Hi, we're starting a small home-care company, and I need one robot this year to put in a real user's flat. It's a small tracked indoor robot with a camera head that turns and tilts, and a lidar for finding its way. It follows an older person from room to room and sends a message after a fall, so it has to work at night too. The head should look at least 80° to each side and 40° up and down, with the lens never lower than 200 mm. The lidar needs a clear view all round. Something must also notice a bag on the floor ahead that the lidar misses.

It has to fit between chairs: at most 350 mm long, 250 wide and 450 high, and under 3 kg so a carer can lift it. It should do 0.2 m/s, turn on the spot and cross 10 mm door strips, in rooms up to 35 °C. I want 4 hours on a charge at 5 V and 16 W average, with charging from phone chargers without opening it. One switch must stop all driving and head movement while the computers stay on. Our software already runs on two Raspberry Pi 4 boards (85 x 56 mm, holes on 58 x 49) and an Arduino Uno (68.6 x 53.4 mm), so those go inside.

A small prototype workshop that lives on filament printing will make it. Their beds are 220 mm square and they can't print a usable thread as small as M3. One person puts it together with hand tools.

The designer's answer:

**What the flat asks of the tracks**

I plan on 2.3 kg, which is 22.6 N on the floor. Turning on the spot is the everyday load. With a grip of 0.6 and 177.5 mm between the first and last road wheels, the scrubbing moment is 0.6 x 22.6 x 177.5 / 4 = 602 N mm. Over 175 mm between track centres, that is 3.4 N a track. A door strip can ask for all the grip there is: 0.6 x 22.6 / 2 = 6.8 N a track.

A bought track with 17 mm links and steel pins saves making 80 links. It pulls out to 17.1 mm a link, and nine links a turn put the pins on a 25 mm radius. The sprocket then needs 0.09 N m to turn and 0.17 N m at the strip, before losses in the track. A 25 mm gearmotor at 47:1 gives 0.25 N m rated on 5 V. At 100 rpm it covers 9 x 17.1 x 100 / 60 = 257 mm/s.

**Two motors across one narrow hull**

A sprocket on the floor line would take every door strip on a shaft that overhangs its gearbox. I raise it to 79 mm at the tail, so that three road wheels a side carry the weight. A raised idler leads the track up at the front, and a roller carries the top run.

The motors are 64 mm long with their encoders, 128 mm for the pair. In a hull 132 mm wide with 2 mm walls, they would touch. Staggering them fore and aft would push one into the computer ahead of it. Instead, each face lies against a pad that stands 2.5 mm outside the wall. The faces are then 131 mm apart, which leaves 3 mm between the encoders. The robot comes out 211 mm wide.

The sprocket overhangs: its middle is 22 mm from the gearbox's face. At the peak of 0.42 N m the drive pull is 17 N. At the end of the gearbox's boss, 19.5 mm away, it bends the 4 mm shaft to 17 x 19.5 / 6.3 = 53 MPa. The track's tension and the twist come on top, so the turning shaft's fatigue has to be worked out before release. The gearbox bush takes the wear, and an outer bearing would need a bracket outside the track.

**Wheels bolted to plastic**

Each wheel runs on two 624 ball bearings on an M4 bolt. If the robot rests on two wheels, each carries 11.3 N at 16.75 mm from the wall. That is 62 MPa in the bolt's thread root alone. PETG creeps under a clamped bolt, so a brass sleeve runs through the wall to the nut and the bolt clamps metal only. The idlers sit on aluminium slides. A screw behind each slide pushes it up to 4 mm forward to take up slack, or lets it 2 mm back to free the last pin.

**Energy without building a battery**

16 W for 4 h is 64 Wh. One 37 Wh USB bank gives about 32 Wh at its outlets, so one bank lasts 2 h. A larger bare pack would need its own charger, protection and regulator for a single robot. Two banks, one for each computer, bring all of that with them. Two USB-C sockets in the tail charge them.

The driver limits each motor to 1.4 A, so both draw 2.8 A from a 3 A outlet. With the navigation computer, its fans and the lidar at 1.35 A, that bank gives 4.2 A of its 4.5 A. The computer's peaks above its 1 A average have to be measured, and the motor limit lowered if they pass 0.35 A.

**A lidar that sees past the head**

On the deck behind the turret, the scanner would lose 2 x asin(65.8 / 111.9) = 72° of its view. On top of the yoke it would turn with the camera. I stand it on a fixed mast at the rear right corner, with its housing from 321.5 to 365 mm. The head's corners reach 57 mm from the tilt axis at 260.5 mm, so the head stays below 318 mm at any tilt. The window is a plain acrylic tube with no pillars.

The mast is aluminium tube, 9 mm with a 1 mm wall. A 10 N knock at the scanner, 213 mm above the deck, gives 2,130 / 45 = 47 MPa. Dog-point set screws enter a hole at each end, so the scanner keeps its heading. An ultrasonic sensor in the nose, 76 mm up, looks for what lies below the lidar's beam.

**Pan, tilt and the cables between**

Both axes use a metal-geared micro servo, 0.06 N m rated and 0.18 N m at stall. About 0.4 kg at a radius of 50 mm is 0.001 kg m², so the rated torque gives 60 rad/s² in pan. An estimated 110 g head, 15 mm out of balance, asks 0.016 N m in tilt.

Hanging the yoke on the servo's spline would be simpler, but each knock to the head would then bend the spline. A 30 x 42 x 7 mm ball bearing carries the yoke, and the horn floats in its pocket and passes torque only.

With 90° each way there is no need for a slip ring. The 16 mm camera ribbon passes through a hollow acetal pivot, down one arm and through a curved slot 19 mm wide. It then hangs slack to a post under the pan axis. The tilt servo's lead runs down the other arm, through the same slot and to the same post.

**Splitting the hull for a 220 mm bed**

The hull is 273 mm long. Two closed halves would fit the bed, but nobody could reach inside them. I split it at upright and level seams into open pieces. The longest, the upper hull, is 184.5 mm.

Pegs locate the lower hull's upright seams, and M3 screws pull into brass inserts, as threads can't be printed. Printing needs no tooling for one robot. PETG suits warm electronics in a 35 °C room better than PLA. The camera carrier is ABS, because I expect the lamps to warm their seats to about 80 °C.

Some pieces need more than a printer. The wheels, pan coupler, pan bearing seat and head bush are finished after printing. Sprocket discs are laser-cut aluminium, and sleeves, posts, hubs and caps are turned. Window panes are laser-cut acrylic, with black baffles between lens and lamps to keep stray light out.

**Putting it together and getting back in**

Inserts, nuts and wheels go in while each print is open. The lower hull is joined next, then the shelf with both computers, and the Arduino with its motor board. Head, yoke, turret and lidar are built on the bench and fitted to the upper hull with the motors. Hull and hood close, the sprockets go on, and each track is wrapped and pinned. The hood lifts off again to set the tension. The banks come last, on a belly door with four screws. Their leads pay out 60 mm, so the door can come down with the plugs in.

**Check against the brief**

- Size: met, 316 x 211 x 365 mm against 350 x 250 x 450 mm. With the idlers fully forward it is 320 mm long, which leaves 30 mm of length for the bumper.
- Mass: 2.3 kg estimated against 3 kg; to be weighed.
- Speed: 0.257 m/s at 100 rpm against 0.2 m/s, with no load taken off; the loaded speed is to be tested.
- Turning on the spot: 0.09 N m against 0.25 N m rated; track losses to be tested.
- Door strips: the belly clears the floor by 22 mm; the climb itself is to be tested with the bumper on, as that must meet a hand yet pass over the strip.
- Head travel: met, 90° each way in pan against 80°, and 45° in tilt against 40°.
- Lens height: met, about 222 mm against 200 mm, at the lens's lower edge at full downward tilt.
- Night view: two infrared lamps; range to be tested.
- Lidar view: met, above the head at every tilt.
- Bag on the floor: missed, as very low things may pass under the sensor's beam; how well it sees a soft bag is to be tested. After a fall a low thing could be someone's hand, so before release the robot needs a bumper that stops the tracks before they run onto it. The model has no bumper yet. Its lower edge has to be set between a door strip and a hand, and its switches and light touch worked out. So does its travel, as each 0.1 s of delay at 257 mm/s takes 26 mm, before the tracks run down.
- 4 h at 5 V and 16 W: to be tested. It works out at 4 h with no margin, driving half the time; driving without a pause gives about 3.5 h. Banks fade with use, so larger ones have to go in before release, and the battery bay, which these fill, has to grow with them.
- Charging from outside: met, by a USB-C socket in the tail for each bank.
- Stop switch: it cuts tracks and servos, and a second switch serves the computers. With no brake, how soon they come to rest is to be tested.
- Boards, bed size and threads: met, with Pi holes on 58 x 49 mm, a longest print of 184.5 mm on a 220 mm bed, and M3 threads in metal only.
- One person with hand tools: not shown until a first build.
- Following and fall message: the buyer's software, to be tried on this robot.
- 35 °C room: to be tested, with the lamp seats first.

I accept some weak spots. Reaching the computers means opening both tracks and lifting the upper hull. There is no suspension and no seal against dust. The missing brake stays open: if the tracks run on, the stop switch needs contacts that short the motors. The 0.6 mm gap under the yoke loses about half to sag and play; the rest must be measured, and widened if the yoke rubs.

design.py (build123d, millimetres) builds the pieces and their assembly, and ends with product, the parts list, where each made piece names the folder of its shop programs. Its other words: bodies: what moves as one, the first standing still; joins: how the copies of a body hold; joints: a tree, each at 0 in the pose drawn; holds_by: the pair that keeps a setting, or hand, or load; couples: gears, screws, belts and cables; rolls: how it runs on the floor; cables: drawn only; order: each copy with the way it comes from, and how far; show: about six seconds of the product at work; along: threaded on before the wire is fixed; yearly: how many are made in a year; spec: the ratings, loads, sizes and flows of such a product; drives: what moves each axis; tools: tool points with their payload. Part 1 of 3:

FILE: design.py
"""Video a tracked indoor robot with a pan-tilt camera and a lidar on a mast.

x is across (the robot's left is +x), y runs to the rear, z is up; the origin lies on the floor under the pan axis.
"""
import cmath
import functools
import math

from build123d import *


SIDES = (1, -1)  # left, right
UP = (Align.CENTER, Align.CENTER, Align.MIN)
CUT, KEEP = Mode.SUBTRACT, Mode.INTERSECT

# Printed walls and screw joints
WALL, THIN_WALL = 2, 1.8
FIT, LEAD_IN, PRESS = 0.25, 0.4, 0.07  # play a side between printed pieces, chamfer at a bore's mouth, interference in a wheel's bored seats
GRIP, BOSS_D, BOSS_L = 3, 9, 8.5
M3_CLEAR, M3_LOOSE, M3_HEAD_ROOM, M3_SINK_D = 3.4, 3.6, 6.4, 6.72  # ISO 273, ISO 4762, ISO 10642
M25_CLEAR, M25_CLOSE, M25_HEAD_ROOM = 2.9, 2.7, 5.4  # ISO 273, ISO 7380
M2_CLEAR, M2_HEAD_ROOM, TAPPING_PILOT = 2.4, 5, 1.7  # M2 screws and 2 mm screws for plastics
INSERT_DEPTH, SMALL_INSERT_DEPTH = 7, 5.5

# Hull
HALF, BELLY, DECK, EDGE_R, DECK_EDGE_R = 66, 22, 130, 4.5, 2
NOSE_ARCS = [(96, 43.5), (74, 40), (20, 28), (62, 68.5)]  # radius and sweep, from the deck's front edge round to the belly
TAIL_LINE = [(118.5, DECK), (115.5, 90), (109, 58), (103, 44), (94, 33), (83, BELLY)]
NOSE_SEAM, FRONT_SEAM, TAIL_SEAM = -132, -66, 82  # upright seams, y
CHIN_SEAM, WAIST_SEAM, HOOD_SEAM = 58, 69, 103  # level seams, z
FAR = 200  # beyond the hull
FLOOR, INSIDE = BELLY + WALL, HALF - WALL
NOSE_SCREW_X, NOSE_SCREW_Z, CHIN_SCREW_Z = 40, (66, 85), 46
FRAME_SCREW_X, TAIL_SCREW_X, FRAME_SCREW_Z, SILL, DRIVER_WAY = 50, 30, (38, 60), 27, 8
PEG_D, PEG_L, PEG_SLOT, PEG_X, NOSE_PEG_Z = 4, 3, 0.6, 59, 88  # two pegs set each print to the next
PILLAR_X, PILLAR_Y, HOOD_PILLAR_Y, PILLAR_D = 59.5, (-56, 72), -100, 9.6
DECK_OPENING = 100  # for the pan servo and the turret's cables
POD_W, POD_H, POD_Y, POD_Z, POD_R = 52, 26, -160, 76, 4
SONAR_PITCH, SONAR_CAN, SONAR_CAN_L, SONAR_BOARD = 26, 16, 12, (45, 20, 1.6)  # HC-SR04
SONAR_BORE, SONAR_RING, SONAR_RING_H = 16.4, 19.4, 1.2
SONAR_Y = POD_Y + SONAR_CAN_L - 0.4  # front of its board
CLAMP_X, CLAMP_Y, CLAMP_T, SENSOR_PAD = 30, -141, 2.4, (34, 7)
FOAM_T, FOAM_SQUEEZE = 3, 1  # soft polyurethane pads
VENT_L, VENT_W, VENT_H, VENT_RIM, VENT_AT = 42, 32, 5, 3, (31, 94)
TAIL_VENT_X, TAIL_VENT_Z, SWITCH_X, SWITCH_Z = 42, 109, (-12, 9), 115
JACK_X, JACK_Z, JACK_WALL, JACK_D, JACK_FLANGE_D, JACK_L = 12.5, 51, 3, 12, 15, 20  # a USB-C panel socket, M12 x 1, for each bank
SWITCH_CUT_L, SWITCH_CUT_W, SWITCH_POLES = 19.4, (13, 22), ((-3, 3), (-5.5, 5.5))  # 21 x 15 drive switch and 21 x 24 main switch
SWITCH_TABS, SWITCH_TAB_END, SWITCH_PIVOT, SWITCH_TILT = (0, 7), -20, 1, 10  # as sold

# Running gear
WHEEL_D, WHEEL_W, WHEEL_R, WHEEL_GAP = 37, 17.5, 3, 8
CAP_D, CAP_H, CAP_CHAMFER = 18.6, 2, 0.6
CAP_SEAT, CAP_SEAT_L, CAP_SKIRT, CAP_HOLLOW, CAP_T = 15, 3.5, 3, 12, 1.4
ROAD_WHEELS, IDLER, ROLLER, SPROCKET = [(-123.5, 26), (-36, 26), (54, 26)], (-142.5, 71.5), (-19, 102), (95.5, 79)
BEARING_BORE, BEARING_D, BEARING_W, BEARING_GAP = 4, 13, 5, 3.5  # 624
OUTER_SEAT_Z = BEARING_W + BEARING_GAP - 0.2  # the spacer places the outer bearing, so the bolt does not load the balls
SPACER_D, SPACER_BORE = 5.8, 4.1  # sleeves over M4 bolts, a little thicker than the axles
COLLAR_D, COLLAR_T = 8, 1.5  # each sleeve has a collar and runs on through the wall to its nut, so the bolt clamps metal only
AXLE_BOSS, AXLE_BLOCK, AXLE_CLEAR = 7, (15, 16), SPACER_D + 0.2
M4_NUT_AF, M4_NUT_H = 7, 5  # ISO 10511
IDLER_TRAVEL = (-4, 2)  # forward it takes up 5.4 of the track's length; at the rear it frees 2.7 for the last pin
SLIDE_W, SLIDE_H, SLIDE_FRONT, SLIDE_REAR, SLIDE_MITRE, SLIDE_PLAY = 12, 8, 3.5, 24.5, 17, 0.15  # the bar that carries an idler
SLIDE_X, GUIDE_WALL, GUIDE_END, TENSION_X, TENSION_L = HALF - AXLE_BOSS - SLIDE_W / 2, 2, -107.5, 50.5, 16  # its guide and its screw
MOTOR_D, MOTOR_L, MOTOR_BOSS, MOTOR_HOLES = 25, 64, 7, 17  # 25GA-370 gearmotor with its encoder
MOTOR_X, MOTOR_WALL, MOTOR_PAD, CRADLE_L = 65.5, 3, 30, 6.5  # a low pad behind each sprocket lets the two motors lie end to end
SHAFT_D, SHAFT_L, SHAFT_FLAT = 4, 12, 3.5  # 25GA-370 gearmotor
DISC_D, DISC_T, DISC_X, DISC_PLAY, TEETH, TEETH_A_LINK, FLANK = 52.8, 2, 76, 0.2, 27, 3, 30
POST_D, POST_L, POST_CIRCLE, POST_THREAD = 4.5, 19, 13.7, 6.5
POST_SHIFT = 4  # two posts stand so many degrees off square: the discs fit only with their teeth in line
HUB_D, HUB_L, HUB_FLANGE_D, HUB_FLANGE_T, HUB_BORE_L, HUB_SHAFT_D = 12, 7, 34, 2, 9, 5
HUB_SPIGOT_D, HUB_SPIGOT_L = 8, 4.5  # takes the end of the motor's shaft
HUB_SHAFT_L, HUB_BORE, HUB_THREAD, HUB_THREAD_RUN, HUB_CHAMFER = POST_L + 2 * DISC_T, SHAFT_D + 0.02, 6.5, 1.5, 0.3
HUB_PILOT, REAM_ROOM = 3.8, 0.6  # drilled ahead of the reamer
SET_SCREW_Z, SET_SCREW_TURN = -4.5, 45

TRACK_W, TRACK_X, LINKS, LINK_PITCH, LINK_GAP, LINK_R = 36, 87.5, 40, 17, 0.8, 1.7
TREAD, KNUCKLE, PIN_D, PIN_PLAY = 4.8, 2.7, 2, 0.2  # outer and inner face from the pins' line
PITCH = LINK_PITCH + PIN_PLAY / 2  # of the pulled track, with each pin at the far side of its bore
FIRST_PIN_Y, FLOOR_LINKS, SPROCKET_LINKS, IDLER_LINKS = -128.1, 11, (4, 3), (3, 3)  # links up to each wheel and round it
PITCH_R = PITCH / 2 / math.sin(math.pi * TEETH_A_LINK / TEETH)

# Turret
TURRET_R, PAN_SEAM, RUNNING_GAP, RING_TOP = 65.8, 168.8, 0.6, 170.8
SIDE_GAP, PAN_PRESS = 1, 0.09  # room between turning prints, interference on the pan bearing
RIB_ANGLES, RIB_T, RIB_FOOT = (48, 90, 132), 4, 140  # the ring's ribs; the outer two run into its rear screw posts
RING_SCREW_R, RING_SPIGOT_D, RING_SPIGOT_H = 58.5, 7.6, 1.6
YOKE_Z = PAN_SEAM + RUNNING_GAP
PAN_BORE, PAN_OD, PAN_W, PAN_INNER, PAN_OUTER = 30, 42, 7, 33.5, 38.5  # 6806 bearing and its shoulders
PAN_BEARING_Z = YOKE_Z - PAN_W
CABLE_ARC_R, CABLE_ARC_W, CABLE_ARC = 44, 19, 232  # passes the 16 mm ribbon either way round
BRACKET_SCREW_R, BRACKET_FLOOR, COUPLER_T, COUPLER_SCREW_X, PILOT_D, PILOT_H = 27, 4, 6, 10.5, 12, 2.4
COUPLER_TOP, COUPLER_D = YOKE_Z - 0.5, PAN_BORE - 0.02  # the yoke's screws clamp the inner ring
GAP_HALF, GAP_FLOOR, GAP_R = 39.5, 195.4, 11
SCOOP_ROWS = [(0, 13, 13), (20, 12.5, 12.5), (40, 9.5, 11), (60, 5, 8), (80, 2, 4.5), (100, 0.2, 1)]  # turn round the corner, width, height
SHOULDER_Z, SHOULDER_R, SHOULDER_DRAW, CORNER_R = 223, 12, 26, 4.5
ARM_X, ARM_R, ARM_TOP, ARM_TOP_R, ARM_CORNER_R, PANEL_SEAM = 35, 30.5, 291.5, 10.5, 3.5, 44
PANEL_SCREW_X, PANEL_SCREW_Y, PANEL_SCREW_Z = 49, 20, (232, 277)
PIVOT_D, PIVOT_BORE, PIVOT_L, PIVOT_FLANGE_D, PIVOT_FLANGE_T, PIVOT_SCREW_R, PIVOT_CHAMFER = 22, 17.5, 14, 34, 2.5, 14, 0.6

# Micro servo (MG90S), from the underside of its ears
SERVO_L, SERVO_W, SERVO_UP, SERVO_DOWN, SERVO_MID = 22.8, 12.2, 6.8, 15.9, -5.3
SERVO_EARS, SERVO_EAR_T, SERVO_HOLES = 32.3, 2.5, (-19.2, 8.6)
SERVO_COLLAR_D, SERVO_COLLAR_TOP, SPLINE_D, SPLINE_TOP = 11.6, 10.8, 4.8, 13.8
HORN_HUB, HORN_REACH, HORN_T, HORN_BOTTOM, HORN_TOP = 7.2, 14, 1.5, 11.3, 15
HORN_POCKET, HORN_WALL, HORN_FLOAT = 3.2, 2, 0.6
PAN_SERVO_Z = PAN_BEARING_Z - COUPLER_T + HORN_POCKET - HORN_TOP
TILT_SERVO_X = PANEL_SEAM + SERVO_EAR_T

# Head, about the tilt axis
TILT_Z, HEAD_W, HEAD_L, HEAD_R = 260.5, 74, 103, 16
FACE_Y, HEAD_SEAM = -HEAD_L / 2, -HEAD_L / 2 + HEAD_R
WINDOW_W, WINDOW_H, WINDOW_R, WINDOW_LINES = 35, 39.5, 10, 8.7
WINDOW_T, WINDOW_LAP, WINDOW_LIP = 2, 1.5, 0.8
BAFFLE_T, PANE_PLAY = 1.2, 0.15  # the two lines are the edges of black baffles between three panes
HEAD_SCREW_Z = 30.5
CAMERA_Y, CAMERA_HOLES, LENS_L = -26.5, (21, 12.5), 21.5  # 25 x 24 camera board with an M12 lens
CARRIER_T, CARRIER_SCREW_X, LAMP_Y, LAMP_Z, LAMP_HOLES = 4, 24, -39, 14.4, 18

# Mast and lidar
MAST_AT, MAST_D, MAST_WALL, MAST_Z, MAST_L = (-46, 102), 9, 1, 106.4, 222
SOCKET_D, SOCKET_PLAY, SOCKET_FLOOR, MAST_SCREW_Z = 16, 0.2, 2.4, 116
DOG_SCREW_L, DOG_D, DOG_L, DOG_HOLE, FLANGE_DOG_Z = 8, 2, 1.75, 2.05, 2.5  # ISO 4028 M3 x 8: its point enters a hole at each end of the mast
PUCK_Z, TRAY_D, TRAY_H, TRAY_R, PUCK_D, PUCK_WINDOW_H, PUCK_CAP_H = 321.5, 89, 9, 5, 87, 24, 10.5
TRAY_FLOOR, PUCK_WINDOW_T, PUCK_SPIGOT, PUCK_FLOOR_R, TRAY_SCREW_R = 2.4, 2, 2, 37.5, 32.5
FLANGE_D, FLANGE_T, FLANGE_BORE, FLANGE_BORE_L, FLANGE_SCREW_R = 28, 5.5, 9.15, 4.5, 10
LIDAR_Z, LIDAR_HOLES = 8.3, [(22.5, -8), (-22.5, -8), (0, 22.5)]  # 38 mm direct-drive scanner

# Batteries and boards
BANK, BANK_X, BANK_Y = (47, 92, 24), 25, -19
BANK_PORTS, BANK_INLET = [(-11.5, 17), (11.5, 17)], (0, 7)  # across and up its front face
SHELF_Z, SHELF_X, SHELF_Y, SHELF_POST_X, SHELF_POST_Y, SHELF_BOSS, SHELF_EAR = 51, 52.5, (-55, 75), 58, (-12, 32), 4, 3.8
SHELF_WINDOWS, CLIP_POST_W, CLIP_POST_Y, CLIP_POST_TOP = ((-42, -16), (-6, 6), (16, 42)), 24, (5, 9), 92
PAD, PAD_Y = (90, 12), SHELF_POST_Y
DOOR_T, DOOR_X, DOOR_Y, DOOR_SCREW_X, DOOR_EAR = 3, 49, (-62, 75.5), 55, 10  # the banks come out through the belly with their plugs in
INLETS, INLET_PITCH, INLET_W, INLET_Y = 14, 6, 3, (-57, -26)  # cooling air comes in through the door
BANK_Z = BELLY + DOOR_T
PI_BOARD, PI_HOLES = (85, 56, 1.5), [(x, y) for x in (3.5, 61.5) for y in (3.5, 52.5)]  # Raspberry Pi 4, 58 x 49
PI_X, PI_Y, PI_Z = 51, (18, 3), SHELF_Z + GRIP + SHELF_BOSS  # vision behind, navigation ahead and turned round
PI_POWER, PI_USB = (11.2, -1, 3.1), (87.5, 9, 13.5)  # mouths of its USB-C and upper USB-A sockets
UNO_AT, UNO_BOARD, UNO_USB = (-26, -123.5, 28), (68.6, 53.4, 1.6), (-6.2, 38.1, 7.1)  # Arduino Uno R3
UNO_HOLES = [(13.97, 2.54), (66.04, 7.62), (66.04, 35.56)]  # Arduino Uno R3
UNO_HEADERS = [(27.94, 2.54, 8), (50.8, 2.54, 6), (18.796, 50.8, 10), (45.72, 50.8, 8)]  # first pin and count, Arduino Uno R3
HEADER_PITCH, STANDOFF_L, SHIELD_X, SHIELD_Y, SHIELD_T, SHIELD_HOLE = 2.54, 12, (0, 70), (-2, 54.5), 1.6, 2.7
SHIELD_AT = (*UNO_AT[:2], UNO_AT[2] + UNO_BOARD[2] + STANDOFF_L)
SHIELD_PLUGS = {"tracks": (15, 42), "servos": (7, 49.5), "switch": (11, 16), "left motor": (50, 42), "right motor": (32, 42),
                "pan": (56, 11), "tilt": (45, 11), "sonar": (30, 11)}  # middles of its sockets
USB_A, USB_B, USB_C = (12, 4.5, 9), (8, 7.3, 9), (8.3, 2.5, 6.5)  # USB shells: width, height, depth in the socket
BARE_SHELL = {USB_A: 3, USB_B: 3, USB_C: 0.2}  # between socket and grip
STRAIGHT_GRIP = {USB_A: (16, 8, 28), USB_C: (12, 6.4, 22)}  # width, height, length, as sold
ANGLED_GRIP, ANGLED_RISE = {USB_A: (16, 9, 12), USB_B: (12, 12, 15), USB_C: (12, 6.4, 11)}, 20  # the lead leaves upward, as sold

X, Y, Z, FLIP = Vector(1, 0, 0), Vector(0, 1, 0), Vector(0, 0, 1), Rot(180, 0, 0)


def facing(point, way, across=None):
    """A place whose z points along way."""
    return Location(Plane(point, x_dir=across, z_dir=way))


def lift(z):
    return Pos(0, 0, z)


def around(radius, angles, z, way):
    return [facing(Vector(radius, 0, z).rotate(Axis.Z, angle), way) for angle in angles]


def on_tail(x, z, row=0):
    """A place on the tail wall, between one point of its outline and the next."""
    (y1, z1), (y0, z0) = TAIL_LINE[row:row + 2]
    return facing((x, y0 + (y1 - y0) * (z - z0) / (z1 - z0), z), (0, z1 - z0, y0 - y1), X)


# Screw joints: each place lies on the joint's face, and its z points to the screw's head.
NOSE_JOINTS = [facing((s * NOSE_SCREW_X, NOSE_SEAM, z), Y) for s in SIDES for z in NOSE_SCREW_Z]
CHIN_JOINTS = [facing((s * NOSE_SCREW_X, NOSE_SEAM, CHIN_SCREW_Z), Y) for s in SIDES]
FRONT_JOINTS = [facing((s * FRAME_SCREW_X, FRONT_SEAM, z), Y) for s in SIDES for z in FRAME_SCREW_Z]
TAIL_JOINTS = [facing((s * TAIL_SCREW_X, TAIL_SEAM, z), -Y) for s in SIDES for z in FRAME_SCREW_Z]
WAIST_JOINTS = [facing((s * PILLAR_X, y, WAIST_SEAM), -Z) for s in SIDES for y in PILLAR_Y]
HOOD_JOINTS = [facing((s * PILLAR_X, HOOD_PILLAR_Y, HOOD_SEAM), -Z) for s in SIDES]
SHELF_JOINTS = [facing((s * SHELF_POST_X, y, SHELF_Z), Z) for s in SIDES for y in SHELF_POST_Y]
DOOR_JOINTS = [facing((s * DOOR_SCREW_X, y, BANK_Z), -Z) for s in SIDES for y in SHELF_POST_Y]
RING_JOINTS = around(RING_SCREW_R, (45, 135, 225, 315), DECK - RING_SPIGOT_H, -Z)
BRACKET_JOINTS = around(BRACKET_SCREW_R, (30, 150, 270), PAN_BEARING_Z, -Z)
YOKE_JOINTS = around(COUPLER_SCREW_X, (0, 180), YOKE_Z, -Z)
HEAD_JOINTS = [facing((0, HEAD_SEAM, s * HEAD_SCREW_Z), Y) for s in SIDES]
MAST_JOINT = facing((MAST_AT[0], MAST_AT[1] - MAST_D / 2 - 7, MAST_SCREW_Z), -Y)
UNO_JOINTS = [Pos(UNO_AT) * Pos(*hole) for hole in UNO_HOLES]
TENSION_JOINTS = [facing((s * TENSION_X, IDLER[0] + SLIDE_REAR + IDLER_TRAVEL[1], IDLER[1]), -Y) for s in SIDES]
CLAMP_JOINTS = [facing((s * CLAMP_X, CLAMP_Y, POD_Z), Y) for s in SIDES]
PANEL_JOINTS = {s: [facing((s * PANEL_SCREW_X, PANEL_SCREW_Y, z), Y) for z in PANEL_SCREW_Z] for s in SIDES}
CARRIER_JOINTS = [facing((s * CARRIER_SCREW_X, CAMERA_Y - CARRIER_T, 0), Y) for s in SIDES]
CAMERA_JOINTS = [facing((s * CAMERA_HOLES[0] / 2, CAMERA_Y, t * CAMERA_HOLES[1] / 2), Y) for s in SIDES for t in SIDES]
LAMPS = [facing((0, LAMP_Y, s * LAMP_Z), -Y, X) for s in SIDES]
LAMP_JOINTS = [lamp * Pos(s * LAMP_HOLES / 2, 0) for lamp in LAMPS for s in SIDES]
FLANGE_JOINTS = around(FLANGE_SCREW_R, (90, 220, 320), 0, -Z)  # uneven, so that the scanner faces one way only
TRAY_JOINTS = around(TRAY_SCREW_R, (30, 150, 270), TRAY_FLOOR, -Z)

# Places of the units
ORIGIN = [Pos(0, 0, 0)]
HEAD, PUCK, MAST = Pos(0, 0, TILT_Z), Pos(*MAST_AT, PUCK_Z), Pos(*MAST_AT, MAST_Z)
MAST_DOGS = [facing((0, -MAST_D / 2, z - MAST_Z), -Y) for z in (MAST_SCREW_Z, PUCK_Z + TRAY_FLOOR + FLANGE_DOG_Z)]  # on the mast's skin
FLANGE_DOG = facing((0, -FLANGE_D / 2, FLANGE_DOG_Z), -Y)
NOSE_PEGS, CHIN_PEGS, FRONT_PEGS, TAIL_PEGS = [[facing((s * PEG_X, y, z), way, X) for s in SIDES] for y, z, way in (
    (NOSE_SEAM, NOSE_PEG_Z, Y), (NOSE_SEAM, CHIN_SCREW_Z, Y), (FRONT_SEAM, FRAME_SCREW_Z[0], Y), (TAIL_SEAM, FRAME_SCREW_Z[1], -Y))]
PIS = [Pos(-PI_X, PI_Y[0], PI_Z), Pos(PI_X, PI_Y[1], PI_Z) * Rot(0, 0, 180)]
PI_JOINTS = [board * Pos(*hole) for board in PIS for hole in PI_HOLES]
JACKS = [on_tail(s * JACK_X, JACK_Z, 2) for s in SIDES]
PAN_SERVO = facing((0, 0, PAN_SERVO_Z), Z, -Y)
TILT_SERVO = facing((TILT_SERVO_X, 0, TILT_Z), -X, -Z)
PIVOT = facing((-PANEL_SEAM, 0, TILT_Z), X, Z)
PIVOT_HOLES = around(PIVOT_SCREW_R, (0, 180), 0, -Z)
PIVOT_JOINTS = [PIVOT * hole for hole in PIVOT_HOLES]
EAR_JOINTS = [facing((x, 0, SERVO_EAR_T), -Z) for x in SERVO_HOLES]
VENTS = [Pos(*VENT_AT, DECK), *[on_tail(s * TAIL_VENT_X, TAIL_VENT_Z) for s in SIDES]]
SWITCHES = [on_tail(x, SWITCH_Z) * Rot(0, 0, turn) for x, turn in zip(SWITCH_X, (90, 0))]  # drives, main
AXLE_SPOTS = [*ROAD_WHEELS, IDLER, ROLLER]
AXLES = [facing((s * HALF, *spot), s * X, Y if spot == IDLER else Z) for s in SIDES for spot in AXLE_SPOTS]  # x runs along the slot
NUT_AXLES = [k for k, spot in enumerate(2 * AXLE_SPOTS) if spot != IDLER]
SLIDES = [Pos(s * SLIDE_X, *IDLER) for s in SIDES]
MOTORS = [facing((s * MOTOR_X, *SPROCKET), s * X, s * Y) for s in SIDES]
MOTOR_JOINTS = [motor * Pos(s * MOTOR_HOLES / 2, 0, MOTOR_WALL) for motor in MOTORS for s in SIDES]
POSTS = around(POST_CIRCLE, (0, 90 + POST_SHIFT, 180, 270 - POST_SHIFT), 0, Z)
BANKS = [Pos(s * BANK_X, BANK_Y, BANK_Z) for s in SIDES]


def lay_track():
    """The pins of one loop as y + zj, and one that is seated in the sprocket. The run from roller to idler sags."""
    ride = WHEEL_D / 2 + KNUCKLE

    def over(pins, wheel, hand):  # one link that lies against a wheel
        aim = complex(*wheel) - pins[-1]
        pins.append(pins[-1] + PITCH * aim / abs(aim) * cmath.rect(1, -hand * math.asin(ride / abs(aim))))

    def wrap(pins, wheel, radius, straight, seated, hand):  # a straight run up to a wheel, then links round it
        centre, start, run = complex(*wheel), pins[-1], straight * PITCH
        aim = centre - start
        way = aim / abs(aim) * cmath.rect(1, -hand * math.acos((run ** 2 + abs(aim) ** 2 - radius ** 2) / (2 * run * abs(aim))))
        pins += [start + way * PITCH * (k + 1) for k in range(straight)]
        seat = pins[-1] - centre
        pins += [centre + seat * cmath.rect(1, hand * (k + 1) * 2 * math.asin(PITCH / 2 / radius)) for k in range(seated)]
        return seat

    rear = [complex(FIRST_PIN_Y + k * PITCH, TREAD) for k in range(FLOOR_LINKS + 1)]
    front = rear[:1]
    over(rear, ROAD_WHEELS[-1], 1)
    seat = wrap(rear, SPROCKET, PITCH_R, *SPROCKET_LINKS, 1)
    while rear[-1].real > ROLLER[0]:
        over(rear, ROLLER, 1)
    over(front, ROAD_WHEELS[0], -1)
    wrap(front, IDLER, math.hypot(ride, PITCH / 2), *IDLER_LINKS, -1)
    slack, gap, low, high = LINKS + 2 - len(rear) - len(front), front[-1] - rear[-1], 1e-6, 0.5
    for _ in range(40):
        bend = (low + high) / 2
        low, high = (bend, high) if PITCH * math.sin(slack * bend / 2) / math.sin(bend / 2) > abs(gap) else (low, bend)
    for k in range(slack - 1):
        rear.append(rear[-1] + PITCH * gap / abs(gap) * cmath.rect(1, bend * ((slack - 1) / 2 - k)))
    return rear + front[:0:-1], seat


TRACK_PINS, SEAT = lay_track()
SPROCKET_TURN = math.remainder(cmath.phase(SEAT), math.tau / TEETH)
SPROCKETS = [facing((s * DISC_X, *SPROCKET), s * X, (0, math.cos(SPROCKET_TURN), math.sin(SPROCKET_TURN))) for s in SIDES]
SET_SCREW = Rot(0, 0, SET_SCREW_TURN) * facing((SHAFT_FLAT - SHAFT_D / 2, 0, SET_SCREW_Z), X)  # its tip, on the shaft's flat


# ---------------------------------------------------------------- features

def block(x, y, z, mode=Mode.ADD):
    """A box between limits."""
    with Locations((min(x), min(y), min(z))):
        Box(max(x) - min(x), max(y) - min(y), max(z) - min(z), align=Align.MIN, mode=mode)


def boss(places, d, start, end, mode=Mode.ADD):
    """A cylinder along the z of each place."""
    with Locations(*[place * Pos(0, 0, min(start, end)) for place in places]):
        Cylinder(d / 2, abs(end - start), align=UP, mode=mode)


def bore(places, d, start, end):
    boss(places, d, start, end, CUT)


def socket(places, d, depth):
    """A bore that goes down from each place, with a chamfered mouth."""
    bore(places, d, -depth, 0)
    with Locations(*places):
        Cone(d / 2, d / 2 + LEAD_IN, LEAD_IN, align=(Align.CENTER, Align.CENTER, Align.MAX), mode=CUT)


def oblong(places, d, ends, depth):
    """A round-ended slot between two stations on the x of each place."""
    bore([place * Pos(x, 0) for place in places for x in set(ends)], d, -depth, 1)
    if ends[0] != ends[1]:
        with Locations(*places):
            block(ends, (-d / 2, d / 2), (-depth, 1), CUT)


def insert_holes(joints, d=3, depth=INSERT_DEPTH):
    socket(joints, d + 1, depth)


def screw_holes(joints, reach=0):
    """Clearance for M3, with room for the head and the key as far as reach."""
    bore(joints, M3_CLEAR, -1, GRIP + 1)
    if reach:
        bore(joints, M3_HEAD_ROOM, GRIP, reach)


def countersinks(places, depth):
    with Locations(*places):
        CounterSinkHole(M3_CLEAR / 2, M3_SINK_D / 2, depth, 90)


def turned(*points):
    """A profile of (radius, z), revolved about z."""
    with BuildSketch(Plane.XZ) as profile:
        with BuildLine():
            Polyline(*points, close=True)
        make_face()
    revolve(profile.sketch, Axis.Z)


def slab(width, height, radius, place, start, end, mode=Mode.ADD):
    """A rounded rectangle, extruded along the z of a place."""
    with BuildSketch(Plane(place).offset(start)) as outline:
        RectangleRounded(width, height, radius)
    extrude(outline.sketch, end - start, dir=Plane(place).z_dir, mode=mode)


@functools.cache
def drum(radius, bottom, top, edge, x=0):
    """An upright cylinder with a rounded top edge."""
    with BuildPart() as body:
        boss([Pos(x, 0)], 2 * radius, bottom, top)
        fillet(body.edges().group_by(Axis.Z)[-1], edge)
    return body.part


# ---------------------------------------------------------------- hull

@functools.cache
def hull_skin(inset=0):
    """The whole hull as one body; with an inset, the room inside it."""
    with BuildPart() as skin:
        with BuildSketch(Plane.YZ):
            with BuildLine():
                edge = Line((FAR, DECK), (FRONT_SEAM, DECK))
                for radius, sweep in NOSE_ARCS:
                    edge = JernArc(edge @ 1, edge % 1, radius, sweep)
                Polyline(edge @ 1, (FAR, (edge @ 1).Y), (FAR, DECK))
            make_face()
            if inset:
                offset(amount=-inset, kind=Kind.INTERSECTION)
        extrude(amount=HALF - inset, both=True)
        fillet(skin.faces().filter_by(Axis.X).edges(), EDGE_R - inset)
        with BuildSketch(Plane.YZ):
            top, knee = Vector(TAIL_LINE[0]), Vector(TAIL_LINE[1])
            with BuildLine():
                Polyline(TAIL_LINE[-1], (-FAR, BELLY), (-FAR, FAR), top + (top - knee), knee)
                Spline(*TAIL_LINE[1:])
            make_face()
            if inset:
                offset(amount=-inset, kind=Kind.INTERSECTION)
        extrude(amount=FAR, both=True, mode=KEEP)
    return skin.part


def hull_shell(y, z):
    """The hull's wall between seams."""
    add(hull_skin())
    block((-FAR, FAR), y, z, KEEP)
    add(hull_skin(WALL), mode=CUT)


def web(x, y, z):
    """A block on each side of the hull that runs into its wall."""
    with BuildPart() as pair:
        for s in SIDES:
            block([s * limit for limit in x], y, z)
        add(hull_skin(WALL / 2), mode=KEEP)
    add(pair.part)


def wall_bosses(joints, d, length):
    """Bosses that run from a joint's face into the curved wall."""
    with BuildPart() as bosses:
        boss(joints, d, -length, 0)
        add(hull_skin(WALL / 2), mode=KEEP)
    add(bosses.part)


def axles_at(spots):
    return [axle for axle, spot in zip(AXLES, 2 * AXLE_SPOTS) if spot in spots]


def axle_seats(spots):
    """A block for each axle, with a seat for its sleeve and a pocket that its nut drops into from above."""
    places, low = axles_at(spots), spots[0] in ROAD_WHEELS
    half, depth, flat = AXLE_BLOCK[0] / 2, AXLE_BLOCK[1], M4_NUT_AF / 2 + 0.2
    corner, room = flat / math.cos(math.radians(30)), M4_NUT_H + 0.4
    for y, z in spots:
        web((HALF - depth, HALF), (y - half, y + half), (z - half, z + half))
    with BuildSketch(*[Plane(place).offset(-AXLE_BOSS) for place in places]) as slot:
        Polygon((-corner, 0), (-corner / 2, -flat), (half + 1, -flat), (half + 1, flat), (-corner / 2, flat), align=None)
        if low:  # the nut's lowest corner lies in a slit of the belly
            Rectangle(2 * half, 3)
    extrude(slot.sketch, -room, mode=CUT)
    bore(places, AXLE_CLEAR, -AXLE_BOSS, 0)
    bore(places, SPACER_BORE + 0.3, 1 - depth, -AXLE_BOSS)
    oblong(places, COLLAR_D + 0.4, (-half * low, 0), COLLAR_T)


def slide_section(play=0, travel=(0, 0)):
    """An idler's slide from the side; its front leans back as the nose does."""
    high, front, rear = SLIDE_H / 2 + play, travel[0] - SLIDE_FRONT, travel[1] + SLIDE_REAR
    lean = high * math.tan(math.radians(SLIDE_MITRE))
    with BuildSketch(Plane.YZ) as section:
        Polygon((front - lean, -high), (rear, -high), (rear, high), (front + lean, high), align=None)
    return section.sketch


def slide_guides(y):
    """The channels in which the idlers' slides run."""
    reach = SLIDE_H / 2 + SLIDE_PLAY + GUIDE_WALL
    web((SLIDE_X - SLIDE_W / 2 - GUIDE_WALL, HALF), y, (IDLER[1] - reach, IDLER[1] + reach))
    for slide in SLIDES:
        extrude(slide * slide_section(SLIDE_PLAY, IDLER_TRAVEL), SLIDE_W / 2 + SLIDE_PLAY, both=True, mode=CUT)


def pegs(places):
    boss(places, PEG_D, LEAD_IN - PEG_L, 1)
    with Locations(*[place * lift(-PEG_L) for place in places]):
        Cone(PEG_D / 2 - LEAD_IN, PEG_D / 2, LEAD_IN, align=UP)


def peg_holes(places):
    """A round hole for the left peg and a slot for the right one."""
    left, right = places
    socket([left, *[right * Pos(s * PEG_SLOT, 0) for s in SIDES]], PEG_D + 0.4, PEG_L + 0.6)
    oblong([right], PEG_D + 0.4, (-PEG_SLOT, PEG_SLOT), PEG_L + 0.6)


def lips(y, z):
    """A lip along each side wall that locates the piece above it."""
    edge = INSIDE - FIT
    with BuildSketch(Plane.XZ.offset(-y[1])) as section:
        with BuildLine():
            Polyline((edge - 1.6, z - 3), (INSIDE + 0.5, z - 6), (INSIDE + 0.5, z), (edge, z), (edge, z + 2.2), (edge - 0.6, z + 3), (edge - 1.6, z + 3), close=True)
        make_face()
        mirror(about=Plane.YZ)
    extrude(section.sketch, y[1] - y[0], dir=-Y)


def pillars(joints):
    """Tubes from the belly up to a seam; their screws are driven from below."""
    rise = joints[0].position.Z - BELLY
    boss(joints, PILLAR_D, 0, rise - 1)
    screw_holes(joints, rise + 1)


def make_chin():
    with BuildPart() as chin:
        hull_shell((-FAR, NOSE_SEAM), (0, CHIN_SEAM))
        wall_bosses(CHIN_JOINTS, BOSS_D, 30)
        web((PEG_X - BOSS_D / 2, HALF), (-FAR, NOSE_SEAM), (CHIN_SCREW_Z - BOSS_D / 2, CHIN_SCREW_Z + BOSS_D / 2))
        insert_holes(CHIN_JOINTS)
        peg_holes(CHIN_PEGS)
    return chin.part


def make_nose():
    pod = facing((0, POD_Y, POD_Z), Y, X)
    eyes = [pod * Pos(s * SONAR_PITCH / 2, 0) for s in SIDES]
    depth = NOSE_SEAM - POD_Y - 8
    with BuildPart() as blister:
        slab(POD_W, POD_H, POD_R, pod, 0, depth)
        fillet(blister.faces().sort_by(Axis.Y)[0].edges(), POD_R - 0.2)
        add(hull_skin(WALL / 2), mode=CUT)
    with BuildPart() as nose:
        hull_shell((-FAR, NOSE_SEAM), (CHIN_SEAM, HOOD_SEAM))
        add(blister.part)
        boss(eyes, SONAR_RING, -SONAR_RING_H, WALL)
        slab(POD_W - 2 * WALL, POD_H - 2 * WALL, POD_R - WALL, pod, WALL, depth, CUT)
        for s in SIDES:  # seats for the corners of the sensor's board
            for t in SIDES:
                block((s * (SONAR_BOARD[0] / 2 - 2), s * (POD_W / 2 - 1.5)), (POD_Y + WALL, SONAR_Y), (POD_Z + t * (SONAR_BOARD[1] / 2 - 2.5), POD_Z + t * (POD_H / 2 - 1.5)))
        bore(eyes, SONAR_BORE, -SONAR_RING_H, WALL + 1)
        wall_bosses(CLAMP_JOINTS, 7, 20)
        wall_bosses(NOSE_JOINTS, BOSS_D, 30)
        web((PEG_X - BOSS_D / 2, HALF), (-FAR, NOSE_SEAM), (IDLER[1], FAR))
        slide_guides((-FAR, NOSE_SEAM))
        oblong(axles_at([IDLER]), AXLE_CLEAR, IDLER_TRAVEL, AXLE_BOSS)
        oblong(axles_at([IDLER]), COLLAR_D + 0.4, IDLER_TRAVEL, COLLAR_T)
        insert_holes(NOSE_JOINTS)
        peg_holes(NOSE_PEGS)
        bore(CLAMP_JOINTS, TAPPING_PILOT, -6, 0)
    return nose.part


SENSOR_PAD_Y = SONAR_Y + SONAR_BOARD[2] + FOAM_T - FOAM_SQUEEZE


def make_sensor_clamp():
    with BuildPart() as clamp:
        slab(2 * CLAMP_X + 8, 9, 4, ORIGIN[0], 0, CLAMP_T)
        slab(*SENSOR_PAD, 2, ORIGIN[0], SENSOR_PAD_Y - CLAMP_Y, 0)
        bore([Pos(s * CLAMP_X, 0) for s in SIDES], M2_CLEAR, 0, CLAMP_T)
    return clamp.part


def foam_pad(length, width):
    with BuildPart() as pad:
        slab(length, width, 2, ORIGIN[0], 0, FOAM_T)
    return pad.part


def make_sensor_pad():
    return foam_pad(*SENSOR_PAD)


def make_hull_front():
    with BuildPart() as front:
        hull_shell((NOSE_SEAM, FRONT_SEAM), (0, HOOD_SEAM))
        frame = (NOSE_SEAM, NOSE_SEAM + GRIP)
        web((NOSE_SCREW_X - 5, HALF), frame, (0, HOOD_SEAM))
        web((0, HALF), frame, (0, SILL))
        web((0, HALF), frame, (HOOD_SEAM - 7, HOOD_SEAM))
        web((0, HALF), (FRONT_SEAM - GRIP, FRONT_SEAM), (0, SILL))
        web((INSIDE - 4, HALF), (FRONT_SEAM - GRIP, FRONT_SEAM), (0, HOOD_SEAM))
        for z in FRAME_SCREW_Z:
            web((FRAME_SCREW_X - BOSS_D / 2, HALF), (FRONT_SEAM - BOSS_L, FRONT_SEAM), (z - BOSS_D / 2, z + BOSS_D / 2))
        lips((HOOD_PILLAR_Y + 8, FRONT_SEAM - 5), HOOD_SEAM)
        boss(UNO_JOINTS, 7, FLOOR - UNO_AT[2] - 1, 0)
        axle_seats(ROAD_WHEELS[:1])
        slide_guides((NOSE_SEAM, GUIDE_END))
        insert_holes(TENSION_JOINTS, depth=5)  # the track's pull presses these inserts onto their floors
        bore(TENSION_JOINTS, M3_CLEAR, -TENSION_L + 6, 0)
        pillars(HOOD_JOINTS)
        pegs(NOSE_PEGS + CHIN_PEGS)
        screw_holes(NOSE_JOINTS + CHIN_JOINTS)
        insert_holes(FRONT_JOINTS)
        peg_holes(FRONT_PEGS)
        insert_holes(UNO_JOINTS, 2.5, SMALL_INSERT_DEPTH - 0.5)
    return front.part


def make_hood():
    with BuildPart() as hood:
        hull_shell((NOSE_SEAM, FRONT_SEAM), (HOOD_SEAM, FAR))
        wall_bosses(HOOD_JOINTS, PILLAR_D, 30)
        web((0, HALF), (FRONT_SEAM - WALL, FRONT_SEAM), (DECK - 6, DECK))
        insert_holes(HOOD_JOINTS)
    return hood.part


def door_outline(play):
    with BuildSketch(Plane.XY.offset(BELLY)) as outline:
        with Locations((0, sum(DOOR_Y) / 2)):
            RectangleRounded(2 * (DOOR_X - play), DOOR_Y[1] - DOOR_Y[0] - 2 * play, 2 - play)
        with Locations(*[(0, y) for y in SHELF_POST_Y]):
            SlotCenterToCenter(2 * DOOR_SCREW_X, DOOR_EAR + 2 * (FIT - play))
    return outline.sketch


def make_hull_middle():
    with BuildPart() as middle:
        hull_shell((FRONT_SEAM, TAIL_SEAM), (0, WAIST_SEAM))
        for frame, screw in (((FRONT_SEAM, FRONT_SEAM + GRIP), FRAME_SCREW_X), ((TAIL_SEAM - GRIP, TAIL_SEAM), TAIL_SCREW_X)):
            web((screw - 5, HALF), frame, (0, WAIST_SEAM))
            web((0, HALF), frame, (0, SILL))
        lips((PILLAR_Y[0] + 8, PILLAR_Y[1] - 8), WAIST_SEAM)
        for y in SHELF_POST_Y:  # blocks for the door's screws, which also guide the banks
            web((DOOR_X, HALF), (y - DOOR_EAR / 2 - WALL, y + DOOR_EAR / 2 + WALL), (0, BANK_Z + INSERT_DEPTH + WALL))
        boss(SHELF_JOINTS, BOSS_D, FLOOR - SHELF_Z - 1, 0)
        for y in SHELF_POST_Y:
            web((SHELF_POST_X, HALF), (y - 1, y + 1), (0, SHELF_Z))
        extrude(door_outline(0), DOOR_T, mode=CUT)
        axle_seats(ROAD_WHEELS[1:])
        pillars(WAIST_JOINTS)
        pegs(FRONT_PEGS + TAIL_PEGS)
        bore(FRONT_JOINTS + TAIL_JOINTS, M3_LOOSE, -1, GRIP + 1)  # the pegs locate, the screws only clamp
        bore([joint * lift(TAIL_SEAM - FRONT_SEAM) for joint in FRONT_JOINTS], DRIVER_WAY, -GRIP, 0)  # a driver reaches the front screws from behind
        insert_holes(SHELF_JOINTS + DOOR_JOINTS)
    return middle.part


def make_battery_door():
    keel, half = BANK_X - BANK[0] / 2 - FIT, DOOR_X - FIT - 3
    front, rear = BANK_Y - FIT, BANK_Y + BANK[1] + FIT
    with BuildPart() as door:
        extrude(door_outline(FIT), DOOR_T)
        block((-half, half), (front - WALL, front), (BANK_Z, BANK_Z + 3))  # low, under the plugs
        block((-half, half), (rear, rear + WALL), (BANK_Z, BANK_Z + 8))
        block((-keel, keel), (front, rear), (BANK_Z, BANK_Z + 8))
        countersinks([joint * lift(DOOR_T) for joint in DOOR_JOINTS], DOOR_T + 1)
        with BuildSketch(Plane.XY.offset(BELLY)):
            with Locations((0, sum(INLET_Y) / 2)):
                with GridLocations(INLET_PITCH, 1, INLETS, 1):
                    SlotOverall(INLET_Y[1] - INLET_Y[0], INLET_W, rotation=90)
        extrude(amount=DOOR_T, mode=CUT)
    return door.part


def make_hull_tail():
    with BuildPart() as tail:
        hull_shell((TAIL_SEAM, FAR), (0, WAIST_SEAM))
        wall_bosses(TAIL_JOINTS, BOSS_D, 40)
        web((PEG_X - BOSS_D / 2, HALF), (TAIL_SEAM, TAIL_SEAM + BOSS_L), (FRAME_SCREW_Z[1] - BOSS_D / 2, FRAME_SCREW_Z[1] + BOSS_D / 2))
        boss(JACKS, 2 * JACK_X - 2, -JACK_WALL, -1)
        bore(JACKS, JACK_FLANGE_D + 1, 0, 2)
        bore(JACKS, JACK_D + 0.3, -JACK_WALL, 0)
        bore(MOTORS, MOTOR_D + 2 * FIT, -CRADLE_L, MOTOR_WALL)  # the gearboxes dip below the seam
        insert_holes(TAIL_JOINTS)
        peg_holes(TAIL_PEGS)
    return tail.part


def make_upper_hull():
    mast, rim = [Pos(*MAST_AT)], DECK - EDGE_R
    with BuildPart() as ribs:  # brace the mast's socket against the side wall
        with Locations(*[mast[0] * Rot(0, 0, angle) for angle in (145, 215)]):
            block((SOCKET_D / 2 - 2, 2 * SOCKET_D), (-1, 1), (MAST_Z - SOCKET_FLOOR, DECK))
        add(hull_skin(WALL / 2), mode=KEEP)
    with BuildPart() as pads:  # below the seam they hang outside the tail's wall
        for motor in MOTORS:
            slab(MOTOR_PAD, MOTOR_PAD, MOTOR_PAD / 5, motor, 0, MOTOR_WALL)
        block((-HALF - FIT, HALF + FIT), (0, FAR), (0, WAIST_SEAM), CUT)
    with BuildPart() as upper:
        hull_shell((FRONT_SEAM, FAR), (WAIST_SEAM, FAR))
        web((0, HALF), (FRONT_SEAM, FRONT_SEAM + GRIP), (DECK - 6, DECK))
        with BuildSketch(Plane.YZ):  # the deck's front edge is rounded, up to the turret
            with Locations((FRONT_SEAM + DECK_EDGE_R, DECK - DECK_EDGE_R)):
                Rectangle(DECK_EDGE_R, DECK_EDGE_R, align=(Align.MAX, Align.MIN))
                Circle(DECK_EDGE_R, mode=CUT)
        extrude(amount=HALF, both=True, mode=CUT)
        turned((TURRET_R - 3, rim), (TURRET_R, rim), (TURRET_R, DECK), (TURRET_R - 3, DECK))  # seat of the turret ring
        boss(RING_JOINTS, 11, -RING_SPIGOT_H / 2, GRIP)
        bore(ORIGIN, DECK_OPENING, rim, DECK)
        socket([joint * lift(-RING_SPIGOT_H) * FLIP for joint in RING_JOINTS], RING_SPIGOT_D + 2 * FIT, RING_SPIGOT_H)
        screw_holes(RING_JOINTS)
        web((INSIDE - 4, HALF), (FRONT_SEAM, FRONT_SEAM + GRIP), (WAIST_SEAM, DECK - 5))
        for y in PILLAR_Y:
            web((PILLAR_X - BOSS_D / 2, HALF), (y - BOSS_D / 2, y + BOSS_D / 2), (WAIST_SEAM, WAIST_SEAM + BOSS_L))
        insert_holes(WAIST_JOINTS)
        axle_seats([ROLLER])
        web((MOTOR_X - CRADLE_L, HALF), (SPROCKET[0] - MOTOR_PAD / 2, FAR), (WAIST_SEAM, SPROCKET[1] + MOTOR_PAD / 2))  # cradles round the gearboxes
        web((INSIDE - WALL, HALF), (SPROCKET[0] - MOTOR_PAD / 2, SPROCKET[0] + MOTOR_PAD / 2), (WAIST_SEAM, DECK))
        add(pads.part)
        for d, start, end in ((MOTOR_D + 2 * FIT, -CRADLE_L, 0), (MOTOR_BOSS + 2 * FIT, 0, MOTOR_WALL)):  # the motors slide up into place
            bore(MOTORS, d, start, end)
            for s in SIDES:
                block((s * (MOTOR_X + start), s * (MOTOR_X + end)), (SPROCKET[0] - d / 2, SPROCKET[0] + d / 2), (0, SPROCKET[1]), CUT)
        countersinks(MOTOR_JOINTS, MOTOR_WALL + 1)
        boss(mast, SOCKET_D, MAST_Z - SOCKET_FLOOR, DECK - 1)
        add(ribs.part)
        boss([MAST_JOINT], BOSS_D, -BOSS_L, 0)
        socket([Pos(*MAST_AT, DECK)], MAST_D + SOCKET_PLAY, DECK - MAST_Z)
        bore(mast, MAST_D - 2 * MAST_WALL, MAST_Z - SOCKET_FLOOR, MAST_Z)
        insert_holes([MAST_JOINT], depth=5)
        bore([MAST_JOINT], M3_CLEAR, -BOSS_L, 0)
        for vent in VENTS:
            slab(VENT_L - 2 * VENT_RIM, VENT_W - 2 * VENT_RIM, 2, vent, -WALL - 0.2, 1, CUT)
        for switch, width in zip(SWITCHES, SWITCH_CUT_W):
            with Locations(switch):
                Box(SWITCH_CUT_L, width, 2 * WALL + 1, mode=CUT)
    return upper.part


def make_vent_cover():
    length, width, bays, louvres = VENT_L - 2 * VENT_RIM, VENT_W - 2 * VENT_RIM, 4, 5
    with BuildPart() as cover:
        slab(VENT_L, VENT_W, 4, ORIGIN[0], 0, VENT_H)
        fillet(cover.edges().group_by(Axis.Z)[-1], VENT_H / 2)
        slab(length - 2 * FIT, width - 2 * FIT, 2, ORIGIN[0], -THIN_WALL, 0)
        slab(length - 3.4, width - 3.4, 1, ORIGIN[0], -THIN_WALL, 1, CUT)
        bay = (length - 2) / bays
        with BuildSketch(*[Plane.YZ.offset((k - bays / 2) * bay + 0.7) for k in range(bays)]):  # louvres lean to the rear
            with GridLocations(4.4, 1, louvres, 1):
                Polygon((-2.3, 1), (0.5, 1), (0.5, 1.8), (2.5, VENT_H - 0.6), (2.5, VENT_H), (-0.3, VENT_H), (-0.3, VENT_H - 0.6), (-2.3, 1.8), align=None)
        extrude(amount=bay - 1.4, mode=CUT)
    return cover.part


def make_board_shelf():
    top, middle = SHELF_Z + GRIP, sum(SHELF_Y) / 2
    with BuildPart() as shelf:
        slab(2 * SHELF_X, SHELF_Y[1] - SHELF_Y[0], 5, Pos(0, middle), SHELF_Z, top)
        for y in SHELF_POST_Y:
            slab(2 * (SHELF_POST_X + SHELF_EAR), PAD[1], 4, Pos(0, y), SHELF_Z, top)
        bars = (SHELF_Y[0] + 3, *PAD_Y, SHELF_Y[1] - 2)
        for x0, x1 in SHELF_WINDOWS:  # windows for air
            for y0, y1 in zip(bars, bars[1:]):
                slab(x1 - x0, y1 - y0 - PAD[1], 3, Pos((x0 + x1) / 2, (y0 + y1) / 2), SHELF_Z, top, CUT)
        block((-CLIP_POST_W / 2, CLIP_POST_W / 2), CLIP_POST_Y, (SHELF_Z, CLIP_POST_TOP))  # the turret's cables are clipped to this post, under the pan axis
        boss(PI_JOINTS, 7, -SHELF_BOSS - GRIP, 0)
        boss(PI_JOINTS, 8.5, -SHELF_BOSS - GRIP, -2)
        screw_holes(SHELF_JOINTS)
        bore(PI_JOINTS, M25_CLEAR, -GRIP, 0)
        bore(PI_JOINTS, M25_HEAD_ROOM, -SHELF_BOSS - GRIP, -GRIP)
    return shelf.part


def make_battery_pad():
    return foam_pad(*PAD)


def make_motor_shield():
    with BuildPart() as board:
        with BuildSketch():
            with Locations((sum(SHIELD_X) / 2, sum(SHIELD_Y) / 2)):
                Rectangle(SHIELD_X[1] - SHIELD_X[0], SHIELD_Y[1] - SHIELD_Y[0])
            with Locations(*UNO_HOLES):
                Circle(SHIELD_HOLE / 2, mode=CUT)
        extrude(amount=SHIELD_T)
    return board.part


# ---------------------------------------------------------------- running gear

def make_wheel():
    seat, rim, step, shoulder = (BEARING_D - PRESS) / 2, WHEEL_D / 2, BEARING_D / 2 - 1, WHEEL_W - CAP_SEAT_L
    with BuildPart() as wheel:  # the step between the bearings keeps the wheel on its axle
        turned((seat + LEAD_IN, 0), (rim, 0), (rim, WHEEL_W), (CAP_SEAT / 2 + LEAD_IN, WHEEL_W), (CAP_SEAT / 2, WHEEL_W - LEAD_IN),
               (CAP_SEAT / 2, shoulder), (seat + LEAD_IN, shoulder), (seat, shoulder - LEAD_IN), (seat, OUTER_SEAT_Z), (step, OUTER_SEAT_Z),
               (step, BEARING_W + 0.8), (seat - 0.3, BEARING_W), (seat, BEARING_W), (seat, LEAD_IN))
        fillet(wheel.edges().filter_by(GeomType.CIRCLE).group_by(SortBy.RADIUS)[-1], WHEEL_R)
    return wheel.part


def make_hub_cap():
    skirt, rim = (CAP_SEAT + PRESS) / 2, CAP_D / 2
    with BuildPart() as cap:  # its skirt is knurled; a blade under the rim's chamfer lifts it off the axle bolt
        turned((0, CAP_H), (rim - CAP_CHAMFER, CAP_H), (rim, CAP_H - CAP_CHAMFER), (rim, CAP_CHAMFER), (rim - CAP_CHAMFER, 0), (skirt, 0),
               (skirt, LEAD_IN - CAP_SKIRT), (skirt - LEAD_IN, -CAP_SKIRT), (0, -CAP_SKIRT))
        bore(ORIGIN, CAP_HOLLOW, -CAP_SKIRT, CAP_H - CAP_T)
    return cap.part

def make_axle_sleeve():
    with BuildPart() as sleeve:
        boss(ORIGIN, SPACER_D, -AXLE_BOSS, WHEEL_GAP)
        boss(ORIGIN, COLLAR_D, -COLLAR_T, 0)
        bore(ORIGIN, SPACER_BORE, -AXLE_BOSS, WHEEL_GAP)
    return sleeve.part


def make_idler_slide():
    with BuildPart() as slide:  # the idler's bolt screws into it; a screw behind it, reached under the hood, holds the track's pull
        extrude(slide_section(), SLIDE_W / 2, both=True)
        bore([facing((0, 0, 0), X)], BEARING_BORE, -SLIDE_W / 2, SLIDE_W / 2)
    return slide.part


def make_bearing_spacer():
    with BuildPart() as spacer:
        boss(ORIGIN, SPACER_D, 0, BEARING_GAP)
        bore(ORIGIN, SPACER_BORE, 0, BEARING_GAP)
    return spacer.part


SEAT_R = PIN_D / 2 + 0.15  # bottom of a tooth gap


def sprocket_disc(seat):
    flank = math.radians(FLANK)
    foot = Vector(-SEAT_R * math.sin(flank), SEAT_R * math.cos(flank))
    tip = foot + Vector(math.cos(flank), math.sin(flank)) * 3
    with BuildPart() as disc:
        with BuildSketch():
            Circle(DISC_D / 2)
            with PolarLocations(PITCH_R, TEETH):  # a track pin sits in every third gap
                Circle(SEAT_R, mode=CUT)
                Polygon(foot, (foot.X, -foot.Y), (tip.X, -tip.Y), tip, align=None, mode=CUT)
        extrude(amount=DISC_T)
        bore(ORIGIN, seat + DISC_PLAY, 0, DISC_T)
        bore(POSTS, M25_CLOSE, 0, DISC_T)
    return disc.part


def make_sprocket_disc():
    return sprocket_disc(HUB_SHAFT_D)


def make_inner_sprocket_disc():
    return sprocket_disc(HUB_SPIGOT_D)


def make_sprocket_post():
    with BuildPart() as post:
        boss(ORIGIN, POST_D, 0, POST_L)
        bore(ORIGIN, 2.5, 0, POST_THREAD)
        bore(ORIGIN, 2.5, POST_L - POST_THREAD, POST_L)
        bore(ORIGIN, 2.05, 0, POST_L)
    return post.part


def make_sprocket_hub():
    shaft, spigot, body, flange = HUB_SHAFT_D / 2, HUB_SPIGOT_D / 2, HUB_D / 2, HUB_FLANGE_D / 2
    with BuildPart() as hub:
        turned((0, -HUB_L), (body - HUB_CHAMFER, -HUB_L), (body, -HUB_L + HUB_CHAMFER), (body, -HUB_FLANGE_T), (flange, -HUB_FLANGE_T), (flange, 0),
               (spigot, 0), (spigot, HUB_SPIGOT_L - HUB_CHAMFER), (spigot - HUB_CHAMFER, HUB_SPIGOT_L), (shaft, HUB_SPIGOT_L),
               (shaft, HUB_SHAFT_L - HUB_CHAMFER), (shaft - HUB_CHAMFER, HUB_SHAFT_L), (0, HUB_SHAFT_L))
        bore(ORIGIN, HUB_BORE, -HUB_L, -HUB_L + HUB_BORE_L)
        bore(ORIGIN, HUB_PILOT, -HUB_L, -HUB_L + HUB_BORE_L + REAM_ROOM)
        bore(ORIGIN, 3, HUB_SHAFT_L - HUB_THREAD, HUB_SHAFT_L)
        bore(ORIGIN, 2.5, HUB_SHAFT_L - HUB_THREAD - HUB_THREAD_RUN, HUB_SHAFT_L)
        bore(POSTS, M25_CLOSE, -HUB_FLANGE_T, 0)
        bore([SET_SCREW], 3, -1, body)
    return hub.part


@functools.cache
def track_link():
    """One link of the kit's track with its pin: x across, y along, z outward from the pins' line."""
    half, lane, room = PITCH / 2, (POST_L + DISC_T) / 2, KNUCKLE + 0.3
    lugs = [(-4.9, 4.9, -1), *[(s * a, s * b, 1) for s in SIDES for a, b in ((5.2, lane - 1.7), (lane + 1.7, 15.2))]]
    with BuildPart() as link:
        block((-TRACK_W / 2, TRACK_W / 2), (-half + LINK_GAP / 2, half - LINK_GAP / 2), (-KNUCKLE, TREAD))
        fillet(link.edges().filter_by(Axis.Z) + link.edges().group_by(Axis.Z)[-1], LINK_R)
        with BuildSketch(Plane.YZ):  # room to fold round the wheels and to push the pin in
            with Locations((half, 0), (-half, 0)):
                Polygon((-1.2, 1), (-1.9, -KNUCKLE), (1.9, -KNUCKLE), (1.2, 1), (0, 1.8), align=None)
        extrude(amount=TRACK_W, both=True, mode=CUT)
        for s in SIDES:
            block((-15.5, 15.5), (s * (half - room), s * half), (-KNUCKLE, room), CUT)
            block((s * (lane - 1.7), s * (lane + 1.7)), (-half, half), (-KNUCKLE, room + 0.3), CUT)  # lanes for the sprocket's teeth
        for x0, x1, end in lugs:
            block((x0, x1), (0, end * half), (-KNUCKLE, KNUCKLE))
            boss([facing((0, end * half, 0), X)], 2 * KNUCKLE, x0, x1)
        bore([facing((0, half - LINK_PITCH - 0.01, 0), X)], PIN_D + PIN_PLAY, -5, 5)  # with a film of play at the next pin
        boss([facing((0, half, 0), X)], PIN_D, -15.2, 15.2)
        wheel = HALF + WHEEL_GAP - TRACK_X
        with BuildSketch(Plane.YZ.offset(wheel - 3.4), Plane.YZ.offset(wheel + WHEEL_W + 0.7)):  # guide horns
            Polygon((-3.5, -KNUCKLE), (-1.5, -KNUCKLE - 3.6), (1.5, -KNUCKLE - 3.6), (3.5, -KNUCKLE), align=None)
        extrude(amount=2.7)
    return link.part.solid()


def track(side):
    links = []
    for a, b in zip(TRACK_PINS, TRACK_PINS[1:] + TRACK_PINS[:1]):
        middle, way = (a + b) / 2, b - a
        links.append(track_link().moved(facing((0, middle.real, middle.imag), (0, way.imag, -way.real), side * X)))
    return Part(Compound(links).wrapped)


def make_left_track():
    return track(1)


def make_right_track():
    return track(-1)


# ---------------------------------------------------------------- turret

def horn_outline(play=0):
    with BuildSketch() as outline:
        Circle(HORN_HUB / 2 + play)
        SlotOverall(2 * (HORN_REACH + play), 4.4 + 2 * play)
    return outline.sketch


def horn_pocket(servo, depth, room=0):
    """Keys a piece to a servo's horn, with room beyond the horn's face."""
    extrude(servo * Pos(0, 0, HORN_TOP + room) * horn_outline(0.1), depth + room, dir=-Plane(servo).z_dir, mode=CUT)


def servo_window(servo, depth):
    """A window for the top of a servo's case, and pilots for the screws through its ears."""
    with Locations(servo * Pos(SERVO_MID, 0, SERVO_EAR_T)):
        Box(SERVO_L + 2 * FIT, SERVO_W + 2 * FIT, depth, align=UP, mode=CUT)
    bore([servo * ear for ear in EAR_JOINTS], TAPPING_PILOT, -depth, 0)


def make_turret_ring():
    inner, spigot, under, seat = TURRET_R - WALL, TURRET_R - WALL - SIDE_GAP, RING_TOP - 2.2, (PAN_OD - PAN_PRESS) / 2
    with BuildPart() as ring:
        turned((inner, DECK), (TURRET_R, DECK), (TURRET_R, PAN_SEAM), (spigot, PAN_SEAM), (spigot, RING_TOP), (PAN_OUTER / 2 + 0.5, RING_TOP),
               (PAN_OUTER / 2 + 0.5, YOKE_Z), (seat, YOKE_Z), (seat, PAN_BEARING_Z + 0.4), (seat + 0.4, PAN_BEARING_Z), (seat + 3, PAN_BEARING_Z),
               (seat + 3, under), (inner - 3, under), (inner, under - 3))
        for angle in RIB_ANGLES:  # ribs that carry the bearing's seat from the rear
            with BuildSketch(Plane.XZ.rotated((0, 0, angle))) as rib:
                Polygon((seat + 2, PAN_SEAM), (seat + 2, PAN_BEARING_Z), (BRACKET_SCREW_R + 3, PAN_BEARING_Z), (inner + 1, RIB_FOOT), (inner + 1, PAN_SEAM), align=None)
            extrude(rib.sketch, RIB_T / 2, both=True)
        boss(RING_JOINTS, RING_SPIGOT_D, -(under - DECK + RING_SPIGOT_H + 1), 0)
        for angle in (45, 135, 225, 315):
            with Locations(Rot(0, 0, angle)):
                block((RING_SCREW_R + 2.5, inner + 1), (-1.5, 1.5), (DECK, under - 0.5))
        boss(BRACKET_JOINTS, BOSS_D, PAN_BEARING_Z - under - 1, 0)
        with BuildSketch(Plane.XY.offset(under)) as slot:  # the cables swing in this slot as the yoke pans
            with BuildLine(mode=Mode.PRIVATE) as arc:
                CenterArc((0, 0), CABLE_ARC_R, 270 - CABLE_ARC / 2, CABLE_ARC)
            SlotArc(arc.edge(), CABLE_ARC_W)
        extrude(slot.sketch, RING_TOP - under, dir=Z, mode=CUT)
        insert_holes(RING_JOINTS + BRACKET_JOINTS)
    return ring.part
